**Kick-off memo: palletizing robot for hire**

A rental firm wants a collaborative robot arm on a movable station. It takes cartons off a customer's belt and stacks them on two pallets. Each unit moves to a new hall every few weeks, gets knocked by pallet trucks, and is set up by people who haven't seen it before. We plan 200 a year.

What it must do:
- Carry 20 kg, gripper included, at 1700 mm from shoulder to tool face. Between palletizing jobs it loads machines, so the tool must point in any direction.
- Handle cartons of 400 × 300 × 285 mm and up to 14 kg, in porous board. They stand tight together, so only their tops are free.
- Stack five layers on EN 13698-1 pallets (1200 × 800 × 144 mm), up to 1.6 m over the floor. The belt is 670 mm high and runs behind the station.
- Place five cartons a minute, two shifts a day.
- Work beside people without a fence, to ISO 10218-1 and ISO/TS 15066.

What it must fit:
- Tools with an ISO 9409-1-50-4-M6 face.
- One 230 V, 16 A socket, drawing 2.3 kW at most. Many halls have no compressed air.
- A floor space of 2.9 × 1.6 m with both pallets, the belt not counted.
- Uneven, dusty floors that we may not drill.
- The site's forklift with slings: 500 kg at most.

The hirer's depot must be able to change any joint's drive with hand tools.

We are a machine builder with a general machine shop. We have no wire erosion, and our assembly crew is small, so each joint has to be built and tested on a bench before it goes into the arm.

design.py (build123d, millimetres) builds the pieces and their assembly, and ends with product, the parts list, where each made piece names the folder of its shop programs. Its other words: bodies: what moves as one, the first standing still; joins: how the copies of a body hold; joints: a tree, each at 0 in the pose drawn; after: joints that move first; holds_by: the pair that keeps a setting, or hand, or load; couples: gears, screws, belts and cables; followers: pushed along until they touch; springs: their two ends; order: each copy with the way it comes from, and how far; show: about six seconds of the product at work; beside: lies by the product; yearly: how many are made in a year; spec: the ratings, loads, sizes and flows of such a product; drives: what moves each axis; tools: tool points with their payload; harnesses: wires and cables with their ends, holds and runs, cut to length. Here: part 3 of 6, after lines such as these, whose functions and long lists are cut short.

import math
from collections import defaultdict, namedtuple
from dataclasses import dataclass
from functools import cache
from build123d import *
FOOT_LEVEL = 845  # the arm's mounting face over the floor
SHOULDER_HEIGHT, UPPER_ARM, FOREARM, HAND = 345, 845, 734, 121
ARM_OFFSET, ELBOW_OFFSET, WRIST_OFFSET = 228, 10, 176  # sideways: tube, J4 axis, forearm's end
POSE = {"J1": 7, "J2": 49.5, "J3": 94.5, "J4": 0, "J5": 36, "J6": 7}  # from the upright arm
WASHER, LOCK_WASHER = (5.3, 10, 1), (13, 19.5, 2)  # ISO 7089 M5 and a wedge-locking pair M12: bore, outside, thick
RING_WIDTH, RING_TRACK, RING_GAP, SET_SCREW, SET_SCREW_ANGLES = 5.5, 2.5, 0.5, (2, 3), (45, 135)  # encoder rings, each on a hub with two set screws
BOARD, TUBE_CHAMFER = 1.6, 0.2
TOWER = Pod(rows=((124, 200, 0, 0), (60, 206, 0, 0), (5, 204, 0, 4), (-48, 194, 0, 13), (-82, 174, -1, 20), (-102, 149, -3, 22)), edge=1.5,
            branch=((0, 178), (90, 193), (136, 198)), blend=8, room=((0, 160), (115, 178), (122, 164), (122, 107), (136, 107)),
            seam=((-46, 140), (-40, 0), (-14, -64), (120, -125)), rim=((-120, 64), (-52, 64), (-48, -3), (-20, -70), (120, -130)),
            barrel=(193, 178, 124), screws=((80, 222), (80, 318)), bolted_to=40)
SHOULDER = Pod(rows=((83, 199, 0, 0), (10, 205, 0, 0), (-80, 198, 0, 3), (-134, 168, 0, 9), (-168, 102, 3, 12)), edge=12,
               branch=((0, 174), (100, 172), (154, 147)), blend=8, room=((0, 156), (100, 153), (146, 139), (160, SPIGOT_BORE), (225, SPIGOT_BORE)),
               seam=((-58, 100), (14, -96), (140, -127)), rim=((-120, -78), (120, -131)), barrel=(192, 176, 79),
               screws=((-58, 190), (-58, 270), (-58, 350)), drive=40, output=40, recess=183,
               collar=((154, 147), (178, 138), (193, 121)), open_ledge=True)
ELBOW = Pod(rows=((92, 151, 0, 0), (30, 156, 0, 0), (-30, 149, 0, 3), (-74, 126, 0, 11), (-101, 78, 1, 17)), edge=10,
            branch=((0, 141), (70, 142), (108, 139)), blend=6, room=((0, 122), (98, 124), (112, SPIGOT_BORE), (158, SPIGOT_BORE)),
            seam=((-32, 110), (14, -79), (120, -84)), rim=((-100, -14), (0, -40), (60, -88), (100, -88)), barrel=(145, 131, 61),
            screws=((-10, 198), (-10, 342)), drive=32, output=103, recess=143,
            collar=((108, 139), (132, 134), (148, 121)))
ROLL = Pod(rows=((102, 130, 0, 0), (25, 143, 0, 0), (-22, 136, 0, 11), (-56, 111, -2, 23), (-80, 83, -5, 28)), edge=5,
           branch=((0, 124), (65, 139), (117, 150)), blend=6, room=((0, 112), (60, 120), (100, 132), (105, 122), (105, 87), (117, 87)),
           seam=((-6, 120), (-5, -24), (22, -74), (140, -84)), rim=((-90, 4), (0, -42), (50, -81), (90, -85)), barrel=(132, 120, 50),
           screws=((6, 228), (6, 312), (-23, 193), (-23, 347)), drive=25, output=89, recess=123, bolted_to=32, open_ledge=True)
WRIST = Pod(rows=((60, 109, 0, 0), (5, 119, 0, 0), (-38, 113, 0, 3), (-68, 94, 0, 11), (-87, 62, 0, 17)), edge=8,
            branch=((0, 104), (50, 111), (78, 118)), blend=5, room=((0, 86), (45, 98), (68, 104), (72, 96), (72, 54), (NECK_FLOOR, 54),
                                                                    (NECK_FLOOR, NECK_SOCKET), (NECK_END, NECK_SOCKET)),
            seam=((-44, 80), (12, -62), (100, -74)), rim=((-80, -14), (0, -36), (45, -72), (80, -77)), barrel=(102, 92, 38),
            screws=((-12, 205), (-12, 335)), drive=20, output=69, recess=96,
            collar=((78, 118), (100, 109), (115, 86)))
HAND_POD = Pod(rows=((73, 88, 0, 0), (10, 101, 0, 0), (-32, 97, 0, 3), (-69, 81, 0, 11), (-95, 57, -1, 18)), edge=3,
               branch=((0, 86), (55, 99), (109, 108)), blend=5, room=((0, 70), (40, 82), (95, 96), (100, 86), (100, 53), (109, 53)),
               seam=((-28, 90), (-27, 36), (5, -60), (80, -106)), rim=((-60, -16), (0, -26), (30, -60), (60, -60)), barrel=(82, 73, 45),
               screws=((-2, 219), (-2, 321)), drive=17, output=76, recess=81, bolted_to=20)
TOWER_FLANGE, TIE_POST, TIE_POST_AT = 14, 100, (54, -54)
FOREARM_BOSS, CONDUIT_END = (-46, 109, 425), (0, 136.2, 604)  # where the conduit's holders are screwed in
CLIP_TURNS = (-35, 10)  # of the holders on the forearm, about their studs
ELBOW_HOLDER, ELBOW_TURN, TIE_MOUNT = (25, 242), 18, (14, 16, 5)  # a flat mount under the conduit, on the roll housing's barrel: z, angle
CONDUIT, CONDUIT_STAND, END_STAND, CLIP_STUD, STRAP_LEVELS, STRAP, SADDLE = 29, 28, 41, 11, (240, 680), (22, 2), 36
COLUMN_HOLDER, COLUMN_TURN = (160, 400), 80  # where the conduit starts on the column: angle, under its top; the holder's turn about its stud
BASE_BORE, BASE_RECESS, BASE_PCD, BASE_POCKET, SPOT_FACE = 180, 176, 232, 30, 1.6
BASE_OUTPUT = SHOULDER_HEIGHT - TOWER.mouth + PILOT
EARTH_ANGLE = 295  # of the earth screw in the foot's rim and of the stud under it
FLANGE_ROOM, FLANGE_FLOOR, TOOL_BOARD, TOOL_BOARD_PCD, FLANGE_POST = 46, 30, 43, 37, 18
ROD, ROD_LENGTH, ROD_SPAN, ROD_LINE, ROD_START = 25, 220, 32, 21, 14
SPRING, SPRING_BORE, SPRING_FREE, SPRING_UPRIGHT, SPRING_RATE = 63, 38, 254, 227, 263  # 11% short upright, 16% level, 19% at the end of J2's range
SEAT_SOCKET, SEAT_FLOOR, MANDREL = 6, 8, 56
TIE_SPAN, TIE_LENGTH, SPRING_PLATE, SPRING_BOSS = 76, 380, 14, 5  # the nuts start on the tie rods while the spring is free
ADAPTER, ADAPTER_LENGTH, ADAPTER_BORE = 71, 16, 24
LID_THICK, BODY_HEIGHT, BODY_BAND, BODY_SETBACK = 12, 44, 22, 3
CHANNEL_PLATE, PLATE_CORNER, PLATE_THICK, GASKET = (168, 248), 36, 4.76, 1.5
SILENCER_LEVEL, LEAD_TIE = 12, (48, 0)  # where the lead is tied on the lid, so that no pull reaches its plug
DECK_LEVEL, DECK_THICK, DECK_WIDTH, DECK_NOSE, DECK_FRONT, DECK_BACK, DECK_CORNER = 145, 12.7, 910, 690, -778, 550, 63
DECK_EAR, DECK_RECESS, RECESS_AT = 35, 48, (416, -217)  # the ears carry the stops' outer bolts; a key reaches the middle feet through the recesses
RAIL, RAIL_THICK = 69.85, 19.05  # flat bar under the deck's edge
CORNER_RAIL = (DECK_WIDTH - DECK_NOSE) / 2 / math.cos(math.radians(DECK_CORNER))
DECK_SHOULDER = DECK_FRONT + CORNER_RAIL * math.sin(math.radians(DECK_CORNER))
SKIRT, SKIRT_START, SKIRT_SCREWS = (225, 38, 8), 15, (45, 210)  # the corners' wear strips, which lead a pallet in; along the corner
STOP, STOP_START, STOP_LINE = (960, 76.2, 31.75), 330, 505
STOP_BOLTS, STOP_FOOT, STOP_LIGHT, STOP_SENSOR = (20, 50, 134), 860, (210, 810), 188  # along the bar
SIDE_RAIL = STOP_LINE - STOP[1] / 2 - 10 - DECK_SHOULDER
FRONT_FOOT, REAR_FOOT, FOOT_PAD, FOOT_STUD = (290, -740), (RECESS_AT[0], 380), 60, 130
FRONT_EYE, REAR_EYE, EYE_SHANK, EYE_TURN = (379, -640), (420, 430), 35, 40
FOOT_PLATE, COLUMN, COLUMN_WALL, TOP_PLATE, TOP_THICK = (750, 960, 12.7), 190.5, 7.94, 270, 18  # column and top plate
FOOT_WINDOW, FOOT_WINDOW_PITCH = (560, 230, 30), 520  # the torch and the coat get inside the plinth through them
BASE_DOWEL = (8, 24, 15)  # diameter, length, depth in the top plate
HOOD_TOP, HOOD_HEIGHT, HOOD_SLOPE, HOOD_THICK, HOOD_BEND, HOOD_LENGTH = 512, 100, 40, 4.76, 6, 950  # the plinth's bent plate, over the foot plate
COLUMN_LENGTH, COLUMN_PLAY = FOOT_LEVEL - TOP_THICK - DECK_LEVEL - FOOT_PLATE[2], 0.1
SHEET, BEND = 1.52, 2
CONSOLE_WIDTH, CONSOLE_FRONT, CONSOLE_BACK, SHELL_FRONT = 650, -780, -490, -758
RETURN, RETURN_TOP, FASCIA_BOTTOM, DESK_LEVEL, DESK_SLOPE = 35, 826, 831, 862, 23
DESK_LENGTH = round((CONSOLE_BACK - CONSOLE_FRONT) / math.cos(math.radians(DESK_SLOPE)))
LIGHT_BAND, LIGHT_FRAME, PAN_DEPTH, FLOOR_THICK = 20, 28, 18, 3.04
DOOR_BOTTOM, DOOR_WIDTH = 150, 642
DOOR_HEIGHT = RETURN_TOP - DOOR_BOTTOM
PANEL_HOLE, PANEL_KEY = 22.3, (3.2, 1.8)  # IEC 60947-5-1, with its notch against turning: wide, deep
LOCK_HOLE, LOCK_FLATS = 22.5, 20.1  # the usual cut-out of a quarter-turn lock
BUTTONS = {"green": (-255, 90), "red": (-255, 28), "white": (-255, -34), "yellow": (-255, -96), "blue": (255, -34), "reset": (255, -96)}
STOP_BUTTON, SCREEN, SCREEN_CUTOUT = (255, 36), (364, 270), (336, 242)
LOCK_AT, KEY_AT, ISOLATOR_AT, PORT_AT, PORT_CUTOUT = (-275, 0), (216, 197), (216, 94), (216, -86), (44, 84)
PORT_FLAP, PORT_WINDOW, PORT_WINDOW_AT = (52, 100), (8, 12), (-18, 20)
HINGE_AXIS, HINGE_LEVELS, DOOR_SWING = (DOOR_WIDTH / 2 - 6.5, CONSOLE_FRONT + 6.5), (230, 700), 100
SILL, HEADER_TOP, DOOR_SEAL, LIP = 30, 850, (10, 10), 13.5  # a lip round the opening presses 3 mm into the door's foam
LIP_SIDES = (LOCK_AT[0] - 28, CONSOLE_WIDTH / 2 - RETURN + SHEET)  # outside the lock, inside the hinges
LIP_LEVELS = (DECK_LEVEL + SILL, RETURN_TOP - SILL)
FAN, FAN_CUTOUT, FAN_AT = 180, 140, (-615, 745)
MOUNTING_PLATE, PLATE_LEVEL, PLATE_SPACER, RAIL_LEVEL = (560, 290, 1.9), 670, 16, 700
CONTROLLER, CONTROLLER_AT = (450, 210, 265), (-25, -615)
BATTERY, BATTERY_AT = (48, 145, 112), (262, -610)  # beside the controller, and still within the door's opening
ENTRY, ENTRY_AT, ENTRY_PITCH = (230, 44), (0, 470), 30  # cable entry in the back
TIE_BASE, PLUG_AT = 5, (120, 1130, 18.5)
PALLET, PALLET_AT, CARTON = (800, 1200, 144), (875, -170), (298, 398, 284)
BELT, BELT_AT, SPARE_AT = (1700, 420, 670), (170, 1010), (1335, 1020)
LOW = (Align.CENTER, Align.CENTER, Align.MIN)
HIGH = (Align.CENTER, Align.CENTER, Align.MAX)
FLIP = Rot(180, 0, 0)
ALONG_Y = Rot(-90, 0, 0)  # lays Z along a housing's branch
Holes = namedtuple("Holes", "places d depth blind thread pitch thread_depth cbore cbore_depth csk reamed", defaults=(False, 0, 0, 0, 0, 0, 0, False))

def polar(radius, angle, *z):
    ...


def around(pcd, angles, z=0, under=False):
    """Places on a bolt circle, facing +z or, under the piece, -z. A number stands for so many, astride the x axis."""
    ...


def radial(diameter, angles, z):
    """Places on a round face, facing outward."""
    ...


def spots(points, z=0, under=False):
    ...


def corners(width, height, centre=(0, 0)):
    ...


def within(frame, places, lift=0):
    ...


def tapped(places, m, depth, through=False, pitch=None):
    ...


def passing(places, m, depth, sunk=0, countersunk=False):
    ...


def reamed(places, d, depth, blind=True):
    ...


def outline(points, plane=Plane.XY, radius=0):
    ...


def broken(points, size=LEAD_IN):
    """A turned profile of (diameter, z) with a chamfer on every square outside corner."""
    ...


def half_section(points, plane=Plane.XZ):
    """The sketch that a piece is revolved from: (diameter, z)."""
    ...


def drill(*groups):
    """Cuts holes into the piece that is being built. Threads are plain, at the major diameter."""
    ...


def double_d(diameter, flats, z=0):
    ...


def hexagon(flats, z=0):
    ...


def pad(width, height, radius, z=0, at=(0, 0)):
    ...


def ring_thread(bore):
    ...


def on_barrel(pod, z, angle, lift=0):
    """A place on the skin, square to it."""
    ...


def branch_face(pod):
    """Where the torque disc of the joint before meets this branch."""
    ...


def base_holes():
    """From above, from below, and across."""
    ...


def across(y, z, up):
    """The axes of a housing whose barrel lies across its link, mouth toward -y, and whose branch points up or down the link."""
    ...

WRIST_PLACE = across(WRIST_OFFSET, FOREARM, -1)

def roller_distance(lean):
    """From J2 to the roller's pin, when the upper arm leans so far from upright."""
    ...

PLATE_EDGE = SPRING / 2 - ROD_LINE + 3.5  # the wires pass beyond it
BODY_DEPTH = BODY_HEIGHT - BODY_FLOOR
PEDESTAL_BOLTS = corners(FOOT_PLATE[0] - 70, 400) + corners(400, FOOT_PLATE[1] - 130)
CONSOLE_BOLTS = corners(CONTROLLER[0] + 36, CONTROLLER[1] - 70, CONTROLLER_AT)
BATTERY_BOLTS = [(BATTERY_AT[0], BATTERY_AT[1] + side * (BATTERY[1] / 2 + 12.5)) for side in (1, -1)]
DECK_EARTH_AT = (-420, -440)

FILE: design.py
RAIL_TOP = DECK_LEVEL - DECK_THICK
SKIRT_LINE = SKIRT[1] / 2 - DECK_THICK - RAIL_THICK / 2  # its screws, from its middle
# The rails' places on the right side; the left ones are turned over.
RAIL_PLACES = {"Front": Pos(-DECK_NOSE / 2, DECK_FRONT), "Corner": Pos(DECK_NOSE / 2, DECK_FRONT) * Rot(0, 0, DECK_CORNER),
               "Side": Pos(DECK_WIDTH / 2, DECK_SHOULDER) * Rot(0, 0, 90)}


def both_sides(*points):
    return [(side * x, y) for x, y in points for side in (1, -1)]


EYES = both_sides(FRONT_EYE, REAR_EYE)


def deck_threads():
    return [tapped(spots(points), m, DECK_THICK, through=True) for points, m in ((CONSOLE_BOLTS + BATTERY_BOLTS, 8), ([DECK_EARTH_AT], 6))]


def make_deck():
    edge, ear = DECK_WIDTH / 2, STOP_LINE - STOP[1] / 2
    side = [(DECK_NOSE / 2, DECK_FRONT), (edge, DECK_SHOULDER), (edge, ear), (edge + DECK_EAR, ear), (edge + DECK_EAR, DECK_BACK)]
    stop_bolts = both_sides(*[(STOP_START + x, STOP_LINE) for x in STOP_BOLTS])
    with BuildPart() as deck:
        extrude(outline(side + [(-x, y) for x, y in reversed(side)], radius=8), DECK_THICK, dir=(0, 0, -1))
        drill(*deck_threads(), passing(spots(stop_bolts + PEDESTAL_BOLTS), 12, DECK_THICK), passing(spots(EYES), 16, DECK_THICK),
              Holes(spots(both_sides(RECESS_AT)), DECK_RECESS, DECK_THICK))
    return deck.part


# outer length, mitre at the start and at the end
RAILS = {"Front": (DECK_NOSE, DECK_CORNER / 2, DECK_CORNER / 2), "Corner": (CORNER_RAIL, DECK_CORNER / 2, 45 - DECK_CORNER / 2),
         "Side": (SIDE_RAIL, 45 - DECK_CORNER / 2, 0)}


def rail_holes(name):
    """Threads for the eyes and the feet, and in the corners' outer faces for the skirts."""
    points = {"Front": both_sides(FRONT_FOOT), "Corner": [FRONT_EYE], "Side": [RECESS_AT, REAR_FOOT, REAR_EYE]}[name]
    upright = tapped(within(RAIL_PLACES[name].inverse(), spots(points, RAIL_THICK / 2)), 16, RAIL_THICK, through=True)
    return [upright] + [tapped([Pos(x, 0) * Rot(90, 0, 0) for x in SKIRT_SCREWS], 6, 14)] * (name == "Corner")


def make_rail(name):
    """A flat bar along X under the deck's edge; its outer face is at y = 0."""
    length, start, end = RAILS[name]
    with BuildPart() as rail:
        Box(length, RAIL, RAIL_THICK, align=(Align.MIN, Align.MIN, Align.CENTER))
        split(bisect_by=Plane((0, 0, 0), z_dir=polar(1, -start, 0)))
        split(bisect_by=Plane((length, 0, 0), z_dir=polar(-1, end, 0)))
        drill(*rail_holes(name))
    return rail.part


def skirt_holes():
    return passing(spots([(x, SKIRT_LINE) for x in SKIRT_SCREWS], SKIRT[2]), 6, SKIRT[2], countersunk=True)


def make_skirt():
    with BuildPart() as skirt:
        extrude(pad(*SKIRT[:2], 2, at=(SKIRT_START + SKIRT[0] / 2, 0)), SKIRT[2])
        drill(skirt_holes())
    return skirt.part


def stop_sensor_place():
    return Pos(STOP_SENSOR, 0, 0)


def pallet_stop_holes():
    return [tapped(spots([(x, 0) for x in STOP_BOLTS]), 12, STOP[2], through=True), tapped(spots([(STOP_FOOT, 0)]), 16, STOP[2], through=True),
            tapped(spots([(STOP_SENSOR, 12), (STOP_SENSOR, -12)]), 4, 10)]


def make_pallet_stop():
    with BuildPart() as bar:
        Box(*STOP, align=(Align.MIN, Align.CENTER, Align.MAX))
        drill(*pallet_stop_holes())
    return bar.part


def foot_plate_threads():
    return tapped(spots(PEDESTAL_BOLTS, under=True), 12, FOOT_PLATE[2], through=True)


def make_foot_plate():
    with BuildPart() as plate:
        extrude(pad(*FOOT_PLATE[:2], 6), FOOT_PLATE[2])
        with BuildSketch():
            with GridLocations(0, FOOT_WINDOW_PITCH, 1, 2):
                RectangleRounded(*FOOT_WINDOW)
        extrude(amount=FOOT_PLATE[2], mode=Mode.SUBTRACT)
        drill(foot_plate_threads())
        Hole(40)  # vents the column
    return plate.part


def column_thread():
    return tapped(radial(COLUMN, COLUMN_HOLDER[:1], COLUMN_LENGTH - COLUMN_HOLDER[1]), 6, COLUMN_WALL + 0.5, through=True)


def make_column():
    with BuildPart() as column:
        Cylinder(COLUMN / 2, COLUMN_LENGTH, align=LOW)
        Hole(COLUMN / 2 - COLUMN_WALL)
        drill(column_thread())
    return column.part

def top_plate_holes():
    return [tapped(around(BASE_PCD, 4, TOP_THICK), 12, TOP_THICK, through=True), reamed(around(BASE_PCD, (0, 180), TOP_THICK), BASE_DOWEL[0] - 0.02, TOP_THICK, blind=False)]


def make_top_plate():
    """It is faced, tapped and reamed after welding."""
    with BuildPart() as plate:
        Cylinder(TOP_PLATE / 2, TOP_THICK, align=LOW)
        Hole(60)
        drill(*top_plate_holes())
    return plate.part


def hood_section(inset):
    """The hood's outer face, or what lies so far inside it, across the plinth and down to the foot plate."""
    slope, high = math.radians(HOOD_SLOPE), HOOD_HEIGHT - inset
    top = HOOD_TOP / 2 - inset * math.tan(slope / 2)
    with BuildSketch() as section:
        Trapezoid(2 * (top + high / math.tan(slope)), high, HOOD_SLOPE, align=(Align.CENTER, Align.MIN))
        fillet(section.vertices().group_by(Axis.Y)[-1], HOOD_BEND + HOOD_THICK - inset)
    return section.sketch


def make_plinth_hood():
    """With its ends and the foot plate it makes a box, which holds the column at two levels."""
    inside = hood_section(HOOD_THICK)
    with BuildPart() as hood:
        extrude(Plane.XZ * (hood_section(0) - inside), HOOD_LENGTH / 2, both=True)
        for side in (1, -1):
            along, rise = polar(1, HOOD_SLOPE)
            split(bisect_by=Plane((side * inside.bounding_box().max.X, 0, 0), z_dir=(-side * along, 0, rise)))
        Hole((COLUMN + COLUMN_PLAY) / 2)
    return hood.part


def make_plinth_end():
    with BuildPart() as end:
        extrude(hood_section(HOOD_THICK), HOOD_THICK)
    return end.part


def make_levelling_foot():
    with BuildPart() as foot:
        revolve(half_section([(0, 0), (FOOT_PAD, 0), (FOOT_PAD, 6), (30, 20), (16, 20), (16, FOOT_STUD - 1), (14, FOOT_STUD), (0, FOOT_STUD)]), Axis.Z)
        extrude(hexagon(19, 20), 10)
        extrude(hexagon(8, FOOT_STUD), -6, mode=Mode.SUBTRACT)
    return foot.part


def make_eye_bolt():
    with BuildPart() as eye:
        revolve(half_section([(0, -EYE_SHANK), (14, -EYE_SHANK), (16, 1 - EYE_SHANK), (16, 0), (35, 0), (35, 6), (22, 13), (0, 13)]), Axis.Z)
        with Locations((0, 0, 32)):
            Torus(24.5, 7, rotation=(90, 0, 90))
    return eye.part


def make_block(length, width, height, radius=1, holes=()):
    """A plain plate, or a bought unit in a plain case, standing on z = 0."""
    with BuildPart() as block:
        extrude(pad(length, width, radius), height)
        drill(*holes)
    return block.part


def make_pallet_sensor():
    return make_block(20, 44, 18, 3, [passing(spots([(0, 12), (0, -12)], 18), 4, 18)])


# ================================================================ the console

FOLD = BEND + SHEET  # outside radius
SHELL_DEPTH = CONSOLE_BACK - SHELL_FRONT
DESK_SCREWS = corners(CONSOLE_WIDTH - 36, DESK_LENGTH - 36)
SCREEN_SCREWS = corners(SCREEN[0] - 14, SCREEN[1] - 14)
PORT_SCREWS = corners(PORT_CUTOUT[0] + 8, PORT_CUTOUT[1] + 16)
FAN_SCREWS = corners(FAN - 24, FAN - 24)
ENTRY_SCREWS = [(side * (ENTRY[0] / 2 + 10), 0) for side in (1, -1)]
PLATE_POSTS = corners(MOUNTING_PLATE[0] - 40, MOUNTING_PLATE[1] - 40)
RAIL_SCREWS = [(side * 215, RAIL_LEVEL - PLATE_LEVEL) for side in (1, -1)]
HINGE_SCREWS = [Pos(-17, SHELL_FRONT - HINGE_AXIS[1], z) * Rot(-90, 0, 0) for z in (6, 18)]
ENTRY_CABLES = {"left light": 4.5, "left sensor": 4.5, "gripper": 5.8, "robot": 14, "mains": 9, "right sensor": 4.5, "right light": 4.5}

# Faces that carry something, in the product's axes, z outward.
DESK_EDGE = Pos(0, CONSOLE_FRONT, DESK_LEVEL) * Rot(DESK_SLOPE, 0, 0)
DESK = DESK_EDGE * Pos(0, DESK_LENGTH / 2, 0)
LID = DESK * Pos(0, 0, LIGHT_BAND + PAN_DEPTH)
DOOR = Pos(0, CONSOLE_FRONT, DOOR_BOTTOM + DOOR_HEIGHT / 2) * Rot(90, 0, 0)
SIDES = [Pos(side * CONSOLE_WIDTH / 2, *FAN_AT) * Rot(90, side * 90, 0) for side in (1, -1)]
INLET = Pos(ENTRY_AT[0], CONSOLE_BACK, ENTRY_AT[1]) * Rot(-90, 0, 0)
PANEL = Pos(0, CONSOLE_BACK - PLATE_SPACER, PLATE_LEVEL) * Rot(90, 0, 0)
SHELL = Pos(0, SHELL_FRONT, DECK_LEVEL)


def under_desk(y):
    """Height of the shell's sloping edge, so far behind its front."""
    slope = math.radians(DESK_SLOPE)
    return DESK_LEVEL - DECK_LEVEL - SHEET / math.cos(slope) + (y + SHELL_FRONT - CONSOLE_FRONT) * math.tan(slope)


def shell_side():
    """The flat of a side wall between its bends: y, z."""
    nose, relief, back = CONSOLE_FRONT - SHELL_FRONT + FOLD, RETURN_TOP - DECK_LEVEL, SHELL_DEPTH - FOLD
    return [(FOLD, 0), (FOLD, relief), (FOLD + 2, relief), (FOLD + 2, FASCIA_BOTTOM - DECK_LEVEL), (nose, FASCIA_BOTTOM - DECK_LEVEL),
            (nose, under_desk(nose)), (back, under_desk(back)), (back, 0)]


def shell_openings():
    """Windows (place, wide, high) and holes in the shell, in its own axes."""
    own = SHELL.inverse()
    hinges = [place for z in HINGE_LEVELS for place in within(own * Pos(*HINGE_AXIS, z), HINGE_SCREWS, SHEET)]
    screws = [place for side in SIDES for place in within(own * side, spots(FAN_SCREWS))] + within(own * INLET, spots(ENTRY_SCREWS)) + hinges
    return ([*[(own * side, FAN_CUTOUT, FAN_CUTOUT) for side in SIDES], (own * INLET, *ENTRY)],
            [passing(screws, 4, SHEET), Holes(within(own * PANEL, spots(PLATE_POSTS, SHEET - PLATE_SPACER)), 8.7, SHEET)])


def make_console_shell():
    windows, holes = shell_openings()
    with BuildPart() as shell:
        with BuildSketch():
            with Locations((0, SHELL_DEPTH / 2)):
                RectangleRounded(CONSOLE_WIDTH, SHELL_DEPTH, FOLD)
                RectangleRounded(CONSOLE_WIDTH - 2 * SHEET, SHELL_DEPTH - 2 * SHEET, BEND, mode=Mode.SUBTRACT)
            Rectangle(CONSOLE_WIDTH - 2 * RETURN, 4 * SHEET, mode=Mode.SUBTRACT)
        extrude(amount=under_desk(SHELL_DEPTH - FOLD))
        with Locations((0, SHELL_DEPTH - FOLD, RETURN_TOP - DECK_LEVEL)):
            Box(CONSOLE_WIDTH, SHELL_DEPTH, 200, align=(Align.CENTER, Align.MAX, Align.MIN), mode=Mode.SUBTRACT)
        for x in (-CONSOLE_WIDTH / 2, CONSOLE_WIDTH / 2 - SHEET):
            extrude(outline(shell_side(), Plane.YZ.offset(x)), SHEET, dir=(1, 0, 0))
        for place, wide, high in windows:
            extrude(place * pad(wide, high, 4), -SHEET, mode=Mode.SUBTRACT)
        drill(*holes)
    return shell.part


def make_console_floor():
    with BuildPart() as floor:
        extrude(pad(CONSOLE_WIDTH - 2 * SHEET, SHELL_DEPTH - 2 * SHEET, 3, at=(0, SHELL_DEPTH / 2)), FLOOR_THICK)
        drill(passing(spots([(x, y - SHELL_FRONT) for x, y in CONSOLE_BOLTS + BATTERY_BOLTS], FLOOR_THICK), 8, FLOOR_THICK))
    return floor.part


def make_door_sill():
    return make_block(CONSOLE_WIDTH - 2 * RETURN, SILL, SHEET)


def make_door_header():
    """It lies between the shell's returns, and over them."""
    inner, outer, top = CONSOLE_WIDTH / 2 - RETURN, CONSOLE_WIDTH / 2 - SHEET, HEADER_TOP - RETURN_TOP
    half = [(inner, -SILL), (inner, 0), (outer, 0), (outer, top)]
    with BuildPart() as header:
        extrude(outline(half + [(-x, y) for x, y in reversed(half)]), SHEET)
    return header.part


def make_soffit():
    """It closes the way from the fascia to the header."""
    return make_block(CONSOLE_WIDTH - 2 * SHEET, SHELL_FRONT - CONSOLE_FRONT - SHEET, SHEET)


def make_lip(start, end):
    return make_block(end - start, LIP, SHEET, 0.5)


def make_door_seal():
    wide, thick = DOOR_SEAL
    width, height = LIP_SIDES[1] - LIP_SIDES[0] + 3, LIP_LEVELS[1] - LIP_LEVELS[0] + wide
    with BuildPart() as seal:
        extrude(pad(width, height, 1), thick)
        extrude(pad(width - 2 * wide, height - 2 * wide, 1), thick, mode=Mode.SUBTRACT)
    return seal.part


def desk_window():
    return pad(CONSOLE_WIDTH - 2 * LIGHT_FRAME, DESK_LENGTH - 2 * LIGHT_FRAME, 20)


def make_desk_frame():
    front, down = Vector(-DESK_LENGTH / 2, 0), Vector(polar(DESK_LEVEL - FASCIA_BOTTOM, -90 - DESK_SLOPE))
    inner = front + Vector(SHEET * math.tan(math.radians(45 - DESK_SLOPE / 2)), -SHEET)
    with BuildPart() as frame:
        with BuildSketch(Plane.YZ) as section:
            with BuildLine():
                Polyline(front, -front, (DESK_LENGTH / 2, -SHEET), inner, front + down + Vector(polar(SHEET, -DESK_SLOPE)), front + down, close=True)
            make_face()
            for corner, radius in ((front, FOLD), (inner, BEND)):
                fillet(section.vertices().sort_by_distance(corner)[0], radius)
        extrude(amount=CONSOLE_WIDTH / 2, both=True)
        extrude(desk_window(), -SHEET, mode=Mode.SUBTRACT)
        drill(Holes(spots(DESK_SCREWS), 8.7, SHEET))
    return frame.part


def light_frame_holes():
    return passing(spots(DESK_SCREWS, LIGHT_BAND), 6, LIGHT_BAND)


def make_light_frame():
    with BuildPart() as frame:
        extrude(pad(CONSOLE_WIDTH, DESK_LENGTH, 3), LIGHT_BAND)
        extrude(desk_window(), LIGHT_BAND, mode=Mode.SUBTRACT)
        drill(light_frame_holes())
    return frame.part


def pan(width, height):
    """A panel with its face on z = 0 and four edges folded back, with reliefs at the corners."""
    with BuildPart() as panel:
        for plane, span, length in ((Plane.XZ, width, height), (Plane.YZ, height, width)):
            with BuildSketch(plane):
                with Locations((0, -PAN_DEPTH)):
                    RectangleRounded(span, 2 * PAN_DEPTH, FOLD)
                    RectangleRounded(span - 2 * SHEET, 2 * (PAN_DEPTH - SHEET), BEND, mode=Mode.SUBTRACT)
                Rectangle(span, 2 * PAN_DEPTH, mode=Mode.INTERSECT)
            extrude(amount=length / 2 - FOLD - 1, both=True)
    return panel.part


def keyed_holes(*points):
    with BuildSketch() as holes:
        with Locations(*points):
            Circle(PANEL_HOLE / 2)
            Rectangle(PANEL_KEY[0], PANEL_HOLE / 2 + PANEL_KEY[1], align=(Align.CENTER, Align.MIN))
    return holes.sketch


def make_desk_lid():
    with BuildPart() as lid:
        add(pan(CONSOLE_WIDTH, DESK_LENGTH))
        extrude(pad(*SCREEN_CUTOUT, 3), -SHEET, mode=Mode.SUBTRACT)
        extrude(keyed_holes(*BUTTONS.values(), STOP_BUTTON), -SHEET, mode=Mode.SUBTRACT)
        drill(passing(spots(DESK_SCREWS), 6, SHEET), passing(spots(SCREEN_SCREWS), 4, SHEET))
    return lid.part


def make_door():
    with BuildPart() as door:
        add(pan(DOOR_WIDTH, DOOR_HEIGHT))
        extrude(pad(*PORT_CUTOUT, 3, at=PORT_AT), -SHEET, mode=Mode.SUBTRACT)
        extrude(keyed_holes(KEY_AT, ISOLATOR_AT), -SHEET, mode=Mode.SUBTRACT)
        extrude(Pos(*LOCK_AT) * double_d(LOCK_HOLE, LOCK_FLATS), -SHEET, mode=Mode.SUBTRACT)
        drill(passing(within(Pos(*PORT_AT), spots(PORT_SCREWS)), 4, SHEET))
    return door.part


def make_mounting_plate():
    return make_block(*MOUNTING_PLATE, 5, [passing(spots(PLATE_POSTS, MOUNTING_PLATE[2]), 6, MOUNTING_PLATE[2]),
                                           Holes(spots(RAIL_SCREWS, MOUNTING_PLATE[2]), 5.4, MOUNTING_PLATE[2])])


def back_threads(points):
    """In the back of a bought unit; those in plastics are the longer."""
    return tapped(spots(points, under=True), 4, 10 if points in (FAN_SCREWS, ENTRY_SCREWS) else 6, through=True)


def hinge_threads():
    return tapped(HINGE_SCREWS, 4, 9, through=True)


def make_hinge_post():
    with BuildPart() as post:
        with BuildSketch():
            Circle(4.5)
            Rectangle(21, 5.8, align=(Align.MAX, Align.CENTER))
            with Locations((-17, 0)):
                Rectangle(8, SHELL_FRONT - HINGE_AXIS[1], align=(Align.CENTER, Align.MIN))
        extrude(amount=24)
        revolve(half_section([(0, 24), (5, 24), (5, 44.2), (8, 44.2), (8, 46), (0, 46)]), Axis.Z)
        drill(hinge_threads())
    return post.part


def make_hinge_knuckle():
    with BuildPart() as knuckle:
        with BuildSketch(Plane.XY.offset(24.05)):
            Circle(4.5)
            Rectangle(5.6, HINGE_AXIS[1] - CONSOLE_FRONT - SHEET, align=(Align.CENTER, Align.MAX))
            Circle(2.55, mode=Mode.SUBTRACT)
        extrude(amount=20)
    return knuckle.part


def make_panel_head(profile):
    """A 22 mm control; the lug on its shank keys it in its plate and in the panel."""
    with BuildPart() as head:
        revolve(half_section([(0, -14), (22, -14), (22, 0), *profile]), Axis.Z)
        Box(PANEL_KEY[0] - 0.3, PANEL_HOLE / 2 + PANEL_KEY[1] - 0.3, 3.4, align=(Align.CENTER, Align.MIN, Align.MAX))
    return head.part


def make_push_button():
    return make_panel_head([(23.5, 0), (23.5, 10), (21, 11), (0, 11.5)])


def make_stop_button():
    return make_panel_head([(29, 0), (29, 12), (24, 13), (24, 18), (33, 20), (34, 36), (30, 41), (0, 43)])


def make_key_switch():
    with BuildPart() as switch:
        add(make_panel_head([(29, 0), (29, 10), (20, 12), (19, 21), (0, 21)]))
        extrude(pad(2, 9, 0.5, 21), -8, mode=Mode.SUBTRACT)
    return switch.part


def make_legend_holder():
    with BuildPart() as holder:
        with BuildSketch():
            Circle(16)
            Rectangle(32, 37, align=(Align.CENTER, Align.MIN))
        extrude(amount=2)
        extrude(keyed_holes((0, 0)), 2, mode=Mode.SUBTRACT)
        extrude(pad(27, 16, 1, 2, (0, 26)), -0.6, mode=Mode.SUBTRACT)
    return holder.part


def make_isolator_plate():
    with BuildPart() as plate:
        extrude(pad(66, 66, 4), 2)
        extrude(keyed_holes((0, 0)), 2, mode=Mode.SUBTRACT)
    return plate.part


def panel_thread():
    return tapped([Pos()], 22, 13, through=True, pitch=1.5)


def make_contact_block(width, height, depth):
    with BuildPart() as block:
        extrude(pad(width, height, 3), -depth)
        drill(panel_thread())
    return block.part


def make_isolator_handle():
    with BuildPart() as handle:
        add(make_panel_head([(56, 0), (56, 14), (50, 18), (0, 18)]))
        extrude(pad(14, 50, 5, 18, (0, -6)), 18, taper=4)
        with PolarLocations(22, 3, 30, 180):  # for padlocks
            Hole(3)
    return handle.part


def make_service_port():
    with BuildPart() as port:
        extrude(pad(64, 114, 4), 20, taper=5)
        extrude(pad(PORT_CUTOUT[0] - 1, PORT_CUTOUT[1] - 1, 3), -22)
        extrude(pad(*PORT_FLAP, 3, 20, (0, -3)), 2)
        extrude(pad(*PORT_WINDOW, 1, 22, PORT_WINDOW_AT), -2, mode=Mode.SUBTRACT)
        with Locations((0, 50, 18)):
            Cylinder(5, 58, rotation=(0, 90, 0))
            with GridLocations(25, 0, 3, 1):  # between the knuckles of the flap's hinge
                Box(1.5, 14, 10, mode=Mode.SUBTRACT)
        with Locations((0, -38, 20)):
            Cylinder(12, 6, align=LOW)
        drill(back_threads(PORT_SCREWS))
        cut_ports("Service port")
    return port.part


def make_screen():
    with BuildPart() as screen:
        extrude(pad(*SCREEN, 4), 8)
        extrude(pad(SCREEN[0] - 26, SCREEN[1] - 44, 1, 8, (0, 4)), -0.6, mode=Mode.SUBTRACT)
        extrude(pad(SCREEN_CUTOUT[0] - 2, SCREEN_CUTOUT[1] - 2, 4), -36)
        drill(back_threads(SCREEN_SCREWS))
        cut_ports("Screen")
    return screen.part


def make_vent(depth):
    with BuildPart() as vent:
        extrude(pad(FAN, FAN, 16), 16, taper=10)
        extrude(pad(FAN_CUTOUT - 1, FAN_CUTOUT - 1, 5), -depth)
        with BuildSketch(Plane.XY.offset(16)):
            with GridLocations(0, 14, 1, 10):
                SlotOverall(FAN - 46, 7)
        extrude(amount=-10, mode=Mode.SUBTRACT)
        drill(Holes([Pos(0, 0, 7)], FAN_CUTOUT - 24, depth + 7), back_threads(FAN_SCREWS))
    return vent.part


def make_lock_body():
    with BuildPart() as body:
        revolve(half_section(broken([(14.1, -20), (22, -20), (22, 0), (28, 0), (26, 5), (17, 5), (17, -2), (14.1, -2)])), Axis.Z)
        with GridLocations(0, LOCK_FLATS - 0.2 + 4, 1, 2):
            Box(22, 4, 20, align=HIGH, mode=Mode.SUBTRACT)
    return body.part


LOCK_REACH = SHELL_FRONT + SHEET - CONSOLE_FRONT


def lock_thread():
    return tapped([Pos(0, 0, -LOCK_REACH - 2.8) * FLIP], 5, 9, through=True)


def make_lock_spindle():
    with BuildPart() as spindle:
        revolve(half_section([(0, -LOCK_REACH), (18, -LOCK_REACH), (18, -20.1), (14, -20.1), (14, -1.9), (16.5, -1.9), (16.5, 0), (6, 0), (6, 5), (0, 5)]), Axis.Z)
        extrude(pad(2.5, 13, 0.5), 5)
        extrude(pad(8, 8, 0.5, -LOCK_REACH), -2.8)
        drill(lock_thread())
    return spindle.part


def make_lock_tongue():
    with BuildPart() as tongue:
        half = [(4, 0), (13, -4.5), (13, -7.5), (6, -3)]  # its wings draw the door onto the seal
        section = [(y, z - LOCK_REACH) for y, z in half + [(-y, z) for y, z in reversed(half)]]
        extrude(outline(section, Plane.YZ.offset(10)), 46, dir=(-1, 0, 0))
        extrude(pad(8.1, 8.1, 0.5, -LOCK_REACH), -3, mode=Mode.SUBTRACT)
    return tongue.part


def make_lock_nut():
    with BuildPart() as nut:
        extrude(hexagon(27), -5)
        Hole(11)
    return nut.part


def entry_x(cable):
    return (list(ENTRY_CABLES).index(cable) - 3) * ENTRY_PITCH


def make_cable_entry():
    grommets = [Holes(spots([(entry_x(cable), 0)], 14), d + 0.2, 14) for cable, d in ENTRY_CABLES.items()]
    return make_block(ENTRY[0] + 36, ENTRY[1] + 16, 14, 5, [*grommets, back_threads(ENTRY_SCREWS)])


def make_din_rail():
    """IEC 60715 TH35-7.5."""
    half = [(13.5, 0), (13.5, 6.5), (17.5, 6.5), (17.5, 7.5), (12.5, 7.5), (12.5, 1)]
    with BuildPart() as rail:
        extrude(outline(half + [(-y, z) for y, z in reversed(half)], Plane.YZ), RAIL_SCREWS[0][0] + 15, both=True)
        drill(passing(spots([(x, 0) for x, _ in RAIL_SCREWS], 1), 4, 1))
    return rail.part


# on the rail: x, wide, high, deep, grams, what it is
RAIL_UNITS = {"Safety relay": (-170, 45, 100, 110, 320, "safety relay 24 V, two channels, one prompt and three delayed outputs, each of two force-guided contacts "
                                                       "in series, 60 V 2 A, manual reset, PL e"),
              "IO module": (-80, 120, 100, 70, 320, "Ethernet I/O module 24 V, 16 inputs, 16 outputs 2 A that can hold their state without the network, with fused 24 V terminals"),
              "Power supply": (40, 70, 120, 110, 1100, "rail power supply 230 V to 24 V 10 A, which charges a battery, changes over to it without a break "
                                                       "and parts it after a set time"),
              "Breaker": (120, 36, 86, 70, 220, "circuit breaker 2-pole C10 230 V"),
              "Earth block": (175, 40, 56, 45, 90, "earth terminal block, 6 x 2.5 mm2")}


def rail_port(name, side, x=0, z=30):
    """On the top or the bottom of a unit on the rail."""
    return Pos(x, side * RAIL_UNITS[name][2] / 2, z) * Rot(-90 * side, 0, 0)


# The sockets and terminals of the bought units: kind, poles, place with z outward.
PORTS = {
    "Safety relay": {"stop": ("pluggable 3.81", 4, rail_port("Safety relay", 1)), "reset": ("pluggable 3.81", 2, rail_port("Safety relay", 1, z=55)),
                     "supply": ("ferrule", 2, rail_port("Safety relay", -1)), "out": ("ferrule", 4, rail_port("Safety relay", -1, z=55)),
                     "prompt": ("ferrule", 2, rail_port("Safety relay", -1, z=80)), "brakes": ("ferrule", 2, rail_port("Safety relay", -1, 14, 80)),
                     "release": ("ferrule", 2, rail_port("Safety relay", 1, 14, 80))},
    "IO module": {"supply": ("ferrule", 2, rail_port("IO module", 1, 50, 20)), "fan": ("ferrule", 2, rail_port("IO module", 1, 34, 20)),
                  "desk": ("pluggable 3.81", 12, rail_port("IO module", 1, -30)), "key": ("ferrule", 2, rail_port("IO module", 1, 18, 20)),
                  "relay": ("ferrule", 2, rail_port("IO module", -1, -50, 16)), "net": ("RJ45", 0, rail_port("IO module", -1, -22, 16)),
                  "gripper": ("pluggable 3.81", 8, rail_port("IO module", -1, 0, 45)), "light": ("ferrule", 3, rail_port("IO module", 1, 5, 48)),
                  **{cable: ("pluggable 3.81", 3, rail_port("IO module", -1, x, 45))
                     for cable, x in (("left light", -48), ("left sensor", -27), ("right sensor", 27), ("right light", 48))}},
    "Power supply": {"in": ("ferrule", 3, rail_port("Power supply", -1)), "out": ("ferrule", 2, rail_port("Power supply", 1)),
                     "battery": ("ferrule", 2, rail_port("Power supply", -1, z=80))},
    "Battery": {"out": ("ferrule", 2, Pos(0, 50, BATTERY[2]))},
    "Breaker": {"in": ("ferrule", 2, rail_port("Breaker", 1)), "out": ("ferrule", 2, rail_port("Breaker", -1, z=22)),
                "second": ("ferrule", 2, rail_port("Breaker", -1, z=40))},
    "Earth block": {"in": ("ferrule", 3, rail_port("Earth block", -1, z=20)), "bond": ("ferrule", 2, rail_port("Earth block", 1, z=20)),
                    "lid": ("ferrule", 1, rail_port("Earth block", 1, -12, 28))},
    "Controller": {name: (kind, poles, Pos(x, y, CONTROLLER[2])) for name, kind, poles, x, y in (
        ("mains", "C13", 0, 70, -55), ("robot", "M23", 9, 25, -45), ("stop", "pluggable 3.81", 4, -170, 40), ("io", "RJ45", 0, -130, 40),
        ("halt", "pluggable 3.81", 2, -170, 10), ("screen", "RJ45", 0, -205, 40), ("service", "RJ45", 0, 170, -20),
        ("brakes", "pluggable 3.81", 2, -150, 10))},
    "Screen": {"supply": ("pluggable 3.81", 2, Pos(1 - SCREEN_CUTOUT[0] / 2, 30, -22) * Rot(90, -90, 0)),
               "net": ("RJ45", 0, Pos(1 - SCREEN_CUTOUT[0] / 2, 70, -22) * Rot(90, -90, 0))},
    "Service port": {"net": ("RJ45", 0, Pos(0, 27, -22) * FLIP)},
}
TERMINAL_PITCH = 5


def cut_ports(unit):
    for kind, poles, place in PORTS[unit].values():
        if kind == "ferrule":
            drill(Holes(within(place, spots([((k - (poles - 1) / 2) * TERMINAL_PITCH, 0) for k in range(poles)])), 3, 8))
        else:
            mouth = {"RJ45": (12, 9, 0.5), "C13": (25, 17, 3), "M23": (24, 24, 11.5)}.get(kind, (3.81 * poles + 1, 8, 0.5))
            extrude(place * pad(*mouth), -2.5, mode=Mode.SUBTRACT)


def make_rail_unit(name):
    _, wide, high, deep, *_ = RAIL_UNITS[name]
    with BuildPart() as unit:
        extrude(pad(wide, high, 1.5, 2), deep - 14)
        extrude(pad(wide, 45, 1.5, 2), deep)
        half = [(18, 2), (17, 6.4), (17.6, 6.4), (17.6, 7.5)]  # its foot snaps over the rail
        extrude(outline(half + [(-y, z) for y, z in reversed(half)], Plane.YZ), wide, both=True, mode=Mode.SUBTRACT)
        cut_ports(name)
    return unit.part


def make_controller():
    with BuildPart() as controller:
        extrude(pad(*CONTROLLER[:2], 8), CONTROLLER[2])
        extrude(pad(CONTROLLER[0] + 60, CONTROLLER[1] - 40, 6), 3)
        drill(passing(within(Pos(*CONTROLLER_AT).inverse(), spots(CONSOLE_BOLTS, 3)), 8, 3))
        cut_ports("Controller")
    return controller.part


def make_battery():
    with BuildPart() as battery:
        extrude(pad(*BATTERY[:2], 4), BATTERY[2])
        extrude(pad(BATTERY[0], BATTERY[1] + 50, 4), 3)
        drill(passing(within(Pos(*BATTERY_AT).inverse(), spots(BATTERY_BOLTS, 3)), 8, 3))
        cut_ports("Battery")
    return battery.part


def make_tie_base():
    """The bundle lies along X."""
    with BuildPart() as base:
        extrude(pad(20, 20, 2), 1.5)
        extrude(pad(10, 8, 1), TIE_BASE)
        with Locations((0, 0, 1.5)):
            Box(5.5, 8, 2, align=LOW, mode=Mode.SUBTRACT)
    return base.part


def make_mains_plug():
    """CEE 7/7; its cord leaves toward -z."""
    with BuildPart() as plug:
        revolve(half_section([(0, 0), (12, 0), (15, 22), (30, 34), (37, 44), (37, 62), (0, 62)]), Axis.Z)
        with GridLocations(19, 0, 2, 1), Locations((0, 0, 62)):
            Cylinder(2.4, 19, align=LOW)
    return plug.part


# ================================================================ what the robot works on


def make_pallet():
    """EN 13698-1."""
    wide, long, high = PALLET
    runners = ((50 - wide / 2, 100), (0, 145), (wide / 2 - 50, 100))
    with BuildPart() as pallet:
        for x, board in runners:
            with Locations((x, 0, 0)):
                Box(board, long, 22, align=LOW)
                with GridLocations(0, (long - 145) / 2, 1, 3):
                    Box(board, 145, high - 44, align=LOW)
        with Locations((0, 0, high - 44)):
            with GridLocations(0, (long - 145) / 2, 1, 3):
                Box(wide, 145, 22, align=LOW)
        for x, board in ((-327.5, 145), (-163.75, 100), (0, 145), (163.75, 100), (327.5, 145)):
            with Locations((x, 0, high)):
                Box(board, long, 22, align=HIGH)
    return pallet.part


def make_conveyor():
    long, wide, high = BELT
    with BuildPart() as conveyor:
        with BuildSketch(Plane.XZ):
            with Locations((0, high - 26)):
                SlotOverall(long, 52)
        extrude(amount=wide / 2, both=True)
        with GridLocations(long - 660, wide - 45, 2, 2):
            Box(45, 45, high - 30, align=LOW)
        with Locations((0, 0, 200)):
            with GridLocations(long - 660, 0, 2, 1):
                Box(45, wide, 45)
        with Locations((0, wide / 2, high - 26), (0, -wide / 2, high - 26)):
            Box(long - 160, 12, 10, mode=Mode.SUBTRACT)
    return conveyor.part


# ================================================================ the list of pieces

BLUE, SILVER, BRIGHT, GREY, GREEN = "#414c6b paint", "#c9cbcd paint", "aluminium", "#6f7a85 paint", "#0d5424 paint"
ALLOY, CAST, STEEL, STAINLESS = "aluminium 6061-T6", "aluminium A356", "mild steel S235", "stainless steel 304"
MOULDED, FOAM = "PC-ABS V0", "foam"  # the foam is closed-cell NBR; the castings go out for T6 before they are machined
PIECES, PLACES, BODIES = {}, defaultdict(list), defaultdict(list, station=[])
JOINS, JOINTS, COUPLES, DRIVES, ORDER = [], [], [], [], []


def made(name, material, finish):
    PIECES[name] = {"folder": name.lower().replace(" ", "_"), "material": material, "finish": finish}
    return name


def bought(name, what, finish=None, grams=None, threads=None, **more):
    PIECES[name] = {"bought": what, **{k: v for k, v in dict(finish=finish, grams=grams, threads=threads, **more).items() if v}}
    return name


def at(frame, *point):
    return [round(v, 3) for v in (frame * Pos(*point)).position]


def toward(frame, *way):
    return [round(v, 6) for v in (frame * Pos(*way)).position - frame.position]


def female(holes):
    return [{"male": False, "d": holes.thread, "pitch": holes.pitch, "from": at(p, 0, 0, 0), "to": at(p, 0, 0, -holes.thread_depth)} for p in holes.places]


def male(d, pitch, start, end):
    return [{"male": True, "d": d, "pitch": pitch, "from": [0, 0, start], "to": [0, 0, end]}]


def copies(piece, body, places):
    names = [f"{piece}-{len(PLACES[piece]) + k + 1}" for k in range(len(places))]
    PLACES[piece] += places
    BODIES[body] += names
    return names


UP, DOWN = (0, 0, 1), (0, 0, -1)


class Bench:
    """Notes each copy's place and body, and the step that puts it: in the product, or in a group that is built aside."""

    def __init__(self, group=None):
        self.group, self.steps = group, [] if group else ORDER

    def step(self, names, frame, way, travel):
        self.steps.append({"put": names, "from": toward(frame, *way), "travel": travel} if self.steps else {"put": names})

    def put(self, piece, body, place, way=UP, travel=300, **joins):
        """One copy, which comes from that way of its own axes."""
        name, = copies(piece, body, [place])
        self.step([name], place, way, travel)
        JOINS.extend([name, other, how] for how, others in joins.items() for other in ([others] if isinstance(others, str) else others))
        return name

    def many(self, piece, body, places, way=UP, travel=300, **joins):
        """Copies that come from one side go in at one step."""
        names, sides = copies(piece, body, places), defaultdict(list)
        for name, place in zip(names, places):
            sides[tuple(round(v, 3) for v in toward(place, *way))].append((name, place))
            JOINS.extend([name, other, how] for how, other in joins.items())
        for side in sides.values():
            self.step([name for name, _ in side], side[0][1], way, travel)
        return names

    def unit(self, parts, place, way=UP, travel=300):
        names = [copies(piece, body, [place])[0] for piece, body in parts]
        self.step(names, place, way, travel)
        return names

    def screws(self, m, length, body, places, standard="ISO4762", travel=None):
        # In arm and gripper the cap screws are of class 12.9, and every screw is set with threadlocker, which is listed as no join
        kind = {"ISO4762": "Cap", "ISO7380": "Button", "ISO10642": "Countersunk"}[standard]
        return self.many(bought(f"{kind} screw M{m}x{length}", f"{standard} M{m}x{length}"), body, places, travel=travel or length + 5)

    def dowels(self, d, length, body, places, seat, way=UP):
        return self.many(bought(f"Dowel {d}x{length}", f"ISO2338 {d}x{length}"), body, places, way, length + 5, press=seat)

    def locators(self, d, length, body, places, seat):
        """A round pin and a diamond pin, which both go in whatever their distance."""
        self.dowels(d, length, body, places[:1], seat)
        pin = bought(f"Diamond pin {d}x{length}", f"relieved dowel pin {d} p6 x {length}, hardened and ground", "steel", material="hardened shaft steel")
        self.put(pin, body, places[1], travel=length + 5, press=seat)

    def by_way(self, *moves):
        """The last step takes these moves, told from its place outward."""
        self.steps[-1] = {"put": self.steps[-1]["put"], "path": list(moves)}

    def fit(self, other, frame, way=UP, travel=300):
        ORDER.append({"group": other.group, "steps": other.steps})
        self.step([f"@{other.group}"], frame, way, travel)


line = Bench()


FOOT = Pos(0, 0, FOOT_LEVEL)
LINK1 = FOOT * Pos(0, 0, SHOULDER_HEIGHT) * Rot(0, 0, POSE["J1"])
LINK2 = LINK1 * Rot(0, POSE["J2"], 0)
LINK3 = LINK2 * Pos(0, ELBOW_OFFSET, UPPER_ARM) * Rot(0, POSE["J3"], 0)
LINK4 = LINK3 * Rot(0, 0, POSE["J4"])
LINK5 = LINK4 * Pos(0, 0, FOREARM) * Rot(0, POSE["J5"], 0)
LINK6 = LINK5 * Rot(0, 0, POSE["J6"])
AT_TOWER, AT_SHOULDER, AT_ELBOW = LINK1 * Rot(0, 180, 0), LINK2 * across(ARM_OFFSET, 0, 1), LINK2 * across(ARM_OFFSET, UPPER_ARM, -1)
AT_WRIST, AT_TUBE, AT_TOOL = LINK4 * WRIST_PLACE, LINK2 * Pos(0, ARM_OFFSET, 0), LINK6 * Pos(0, 0, HAND)

SPRING_FOOT = roller_distance(POSE["J2"]) + ROD_START + ROD_LENGTH + SEAT_FLOOR
SPRING_TOP = roller_distance(0) + ROD_START + ROD_LENGTH + SEAT_FLOOR + SPRING_UPRIGHT
AT_LID = AT_TOOL * Pos(0, 0, ADAPTER_LENGTH)
AT_BODY = AT_LID * Pos(0, 0, LID_THICK)
AT_PUMPS = AT_BODY * Pos(0, 0, BODY_DEPTH - WASHER[2] - PLATE_THICK)
SHELL_EARTH, DOOR_EARTH = INLET * Pos(250, 0, -SHEET) * FLIP, DOOR * Pos(270, 10, -SHEET) * FLIP
BACK_EARTH, LID_EARTH = INLET * Pos(-290, 170), LID * Pos(212, 105, -SHEET) * FLIP
PLINTH = Pos(0, 0, DECK_LEVEL + FOOT_PLATE[2] + HOOD_HEIGHT)
DECK_EARTH, PEDESTAL_EARTH = Pos(*DECK_EARTH_AT, DECK_LEVEL), radial(COLUMN, [250], BACK_EARTH.position.Z)[0]
COLUMN_EARTH, BASE_EARTH = radial(COLUMN, [EARTH_ANGLE], FOOT_LEVEL - 80)[0], FOOT * base_holes()[2][1].places[0]
DIN, LOCK = PANEL * Pos(0, RAIL_LEVEL - PLATE_LEVEL, MOUNTING_PLATE[2]), DOOR * Pos(*LOCK_AT)
CONTROLS, DESK_LIGHT = Pos(*CONTROLLER_AT, DECK_LEVEL + FLOOR_THICK), DESK * Pos(0, LIGHT_FRAME + 1.5 - DESK_LENGTH / 2, 5)
POST = AT_TOWER * ALONG_Y * Pos(*TIE_POST_AT, TOWER.end - TOWER_FLANGE) * FLIP
TOOL_POST = LINK6 * Pos(TOOL_BOARD_PCD / 2, 0, HAND_POD.output + FLANGE_FLOOR - 2 - BOARD) * FLIP
# The conduit's holders: on the column, twice on the tube, a tie on the elbow, and twice on the forearm.
COLUMN_CLIP = Pos(0, 0, DECK_LEVEL + FOOT_PLATE[2]) * column_thread().places[0] * Rot(0, -90, 0) * Rot(COLUMN_TURN, 0, 0)
TUBE_CLIPS = [AT_TUBE * Pos(0, 0, z) * Rot(0, 0, 180) for z in STRAP_LEVELS]
ELBOW_MOUNT = LINK3 * on_barrel(ROLL, *ELBOW_HOLDER) * Rot(0, 0, ELBOW_TURN)
FOREARM_CLIPS = [LINK4 * Pos(FOREARM_BOSS) * Rot(CLIP_TURNS[0], 0, 180), LINK4 * Pos(CONDUIT_END) * Rot(0, CLIP_TURNS[1], -90)]
PLUG = Pos(PLUG_AT) * ALONG_Y
UPRIGHT = Rot(0, 0, 90)

# Tie bases, by the copy that they are stuck on
TIE_BASES = {
    "Deck-1": {"left_rear": Pos(-250, 528, DECK_LEVEL), "left_corner": Pos(-390, 535, DECK_LEVEL), "right_rear": Pos(250, 528, DECK_LEVEL),
               "right_corner": Pos(390, 535, DECK_LEVEL)},
    "Mounting plate-1": {"mains_left": DIN * Pos(80, -115), "mains_right": DIN * Pos(215, -115), "riser": DIN * Pos(255, 0) * UPRIGHT,
                         "top_middle": DIN * Pos(5, 100), "top_right": DIN * Pos(215, 102),
                         "desk": DIN * Pos(-140, 104) * UPRIGHT, "network": DIN * Pos(-250, -40) * UPRIGHT},
    "Door-1": {"door_mains": DOOR * Pos(160, 20, -SHEET) * FLIP * UPRIGHT, "door_key": DOOR * Pos(160, 250, -SHEET) * FLIP},
    "Console shell-1": {"side": SIDES[1] * Pos(40, 100, -SHEET) * FLIP},
    "Plinth hood-1": {f"{name}_{end}": PLINTH * Pos(x, y) * UPRIGHT for name, x in (("cord", PLUG_AT[0]), ("left", -160), ("right", 160))
                      for end, y in (("near", -220), ("far", 400))},
    "Spring plate-1": {name: AT_TUBE * Pos(x, PLATE_EDGE, SPRING_TOP + SPRING_PLATE / 2) * ALONG_Y * Rot(0, 0, -90) for name, x in (("power", -11), ("data", 11))},
    "Gripper lid-1": {"relief": AT_LID * Pos(*LEAD_TIE) * UPRIGHT * FLIP, "fork": AT_LID * Pos(0, 36, LID_THICK / 2) * UPRIGHT},
    "Screen-1": {"lid_left": LID * Pos(-140, 0, -36) * FLIP, "lid_right": LID * Pos(140, -30, -36) * FLIP, "screen": LID * Pos(-70, 50, -36) * FLIP * UPRIGHT},
}

# For each axis: gear size; its output face as the housing and as the output carry it; those two bodies; the axis itself.
Drive = namedtuple("Drive", "size fixed moving housing output link axis")
AXES = {
    "J1": Drive(40, FOOT * Pos(0, 0, BASE_OUTPUT) * Rot(0, 0, 180), LINK1 * Pos(0, 0, BASE_OUTPUT - SHOULDER_HEIGHT), "station", "tower", LINK1, UP),
    "J2": Drive(40, AT_SHOULDER * Pos(0, 0, SHOULDER.output), LINK1 * across(ARM_OFFSET - SHOULDER.output, 0, 1), "upper arm", "tower", LINK2, (0, 1, 0)),
    "J3": Drive(32, AT_ELBOW * Pos(0, 0, ELBOW.output), LINK3 * branch_face(ROLL), "upper arm", "elbow", LINK3, (0, 1, 0)),
    "J4": Drive(25, LINK3 * Pos(0, 0, ROLL.output), LINK4 * Pos(0, 0, ROLL.output), "elbow", "forearm", LINK4, UP),
    "J5": Drive(20, AT_WRIST * Pos(0, 0, WRIST.output), LINK5 * branch_face(HAND_POD), "forearm", "wrist", LINK5, (0, 1, 0)),
    "J6": Drive(17, LINK5 * Pos(0, 0, HAND_POD.output), LINK6 * Pos(0, 0, HAND_POD.output), "wrist", "flange", LINK6, UP),
}
GEAR_GRAMS = {40: (1450, 1080, 720, 380, 600), 32: (800, 660, 420, 190, 280), 25: (530, 700, 170, 105, 150), 20: (235, 185, 100, 65, 90), 17: (205, 135, 60, 45, 50)}
FITTED = {}  # for each axis, the copies that are wired


def fit_encoder_ring(bench, name, what, body, place, bore, way):
    thread, size = ring_thread(bore), "M{}x{}".format(*SET_SCREW)
    bench.put(bought(name, f"magnetic encoder ring {what}, on a hub", "dark grey plastic", threads=female(thread), material="stainless steel 430"), body, place, way)
    bench.many(bought(f"Set screw {size}", f"ISO4026 {size}"), body, within(place, thread.places), travel=60)
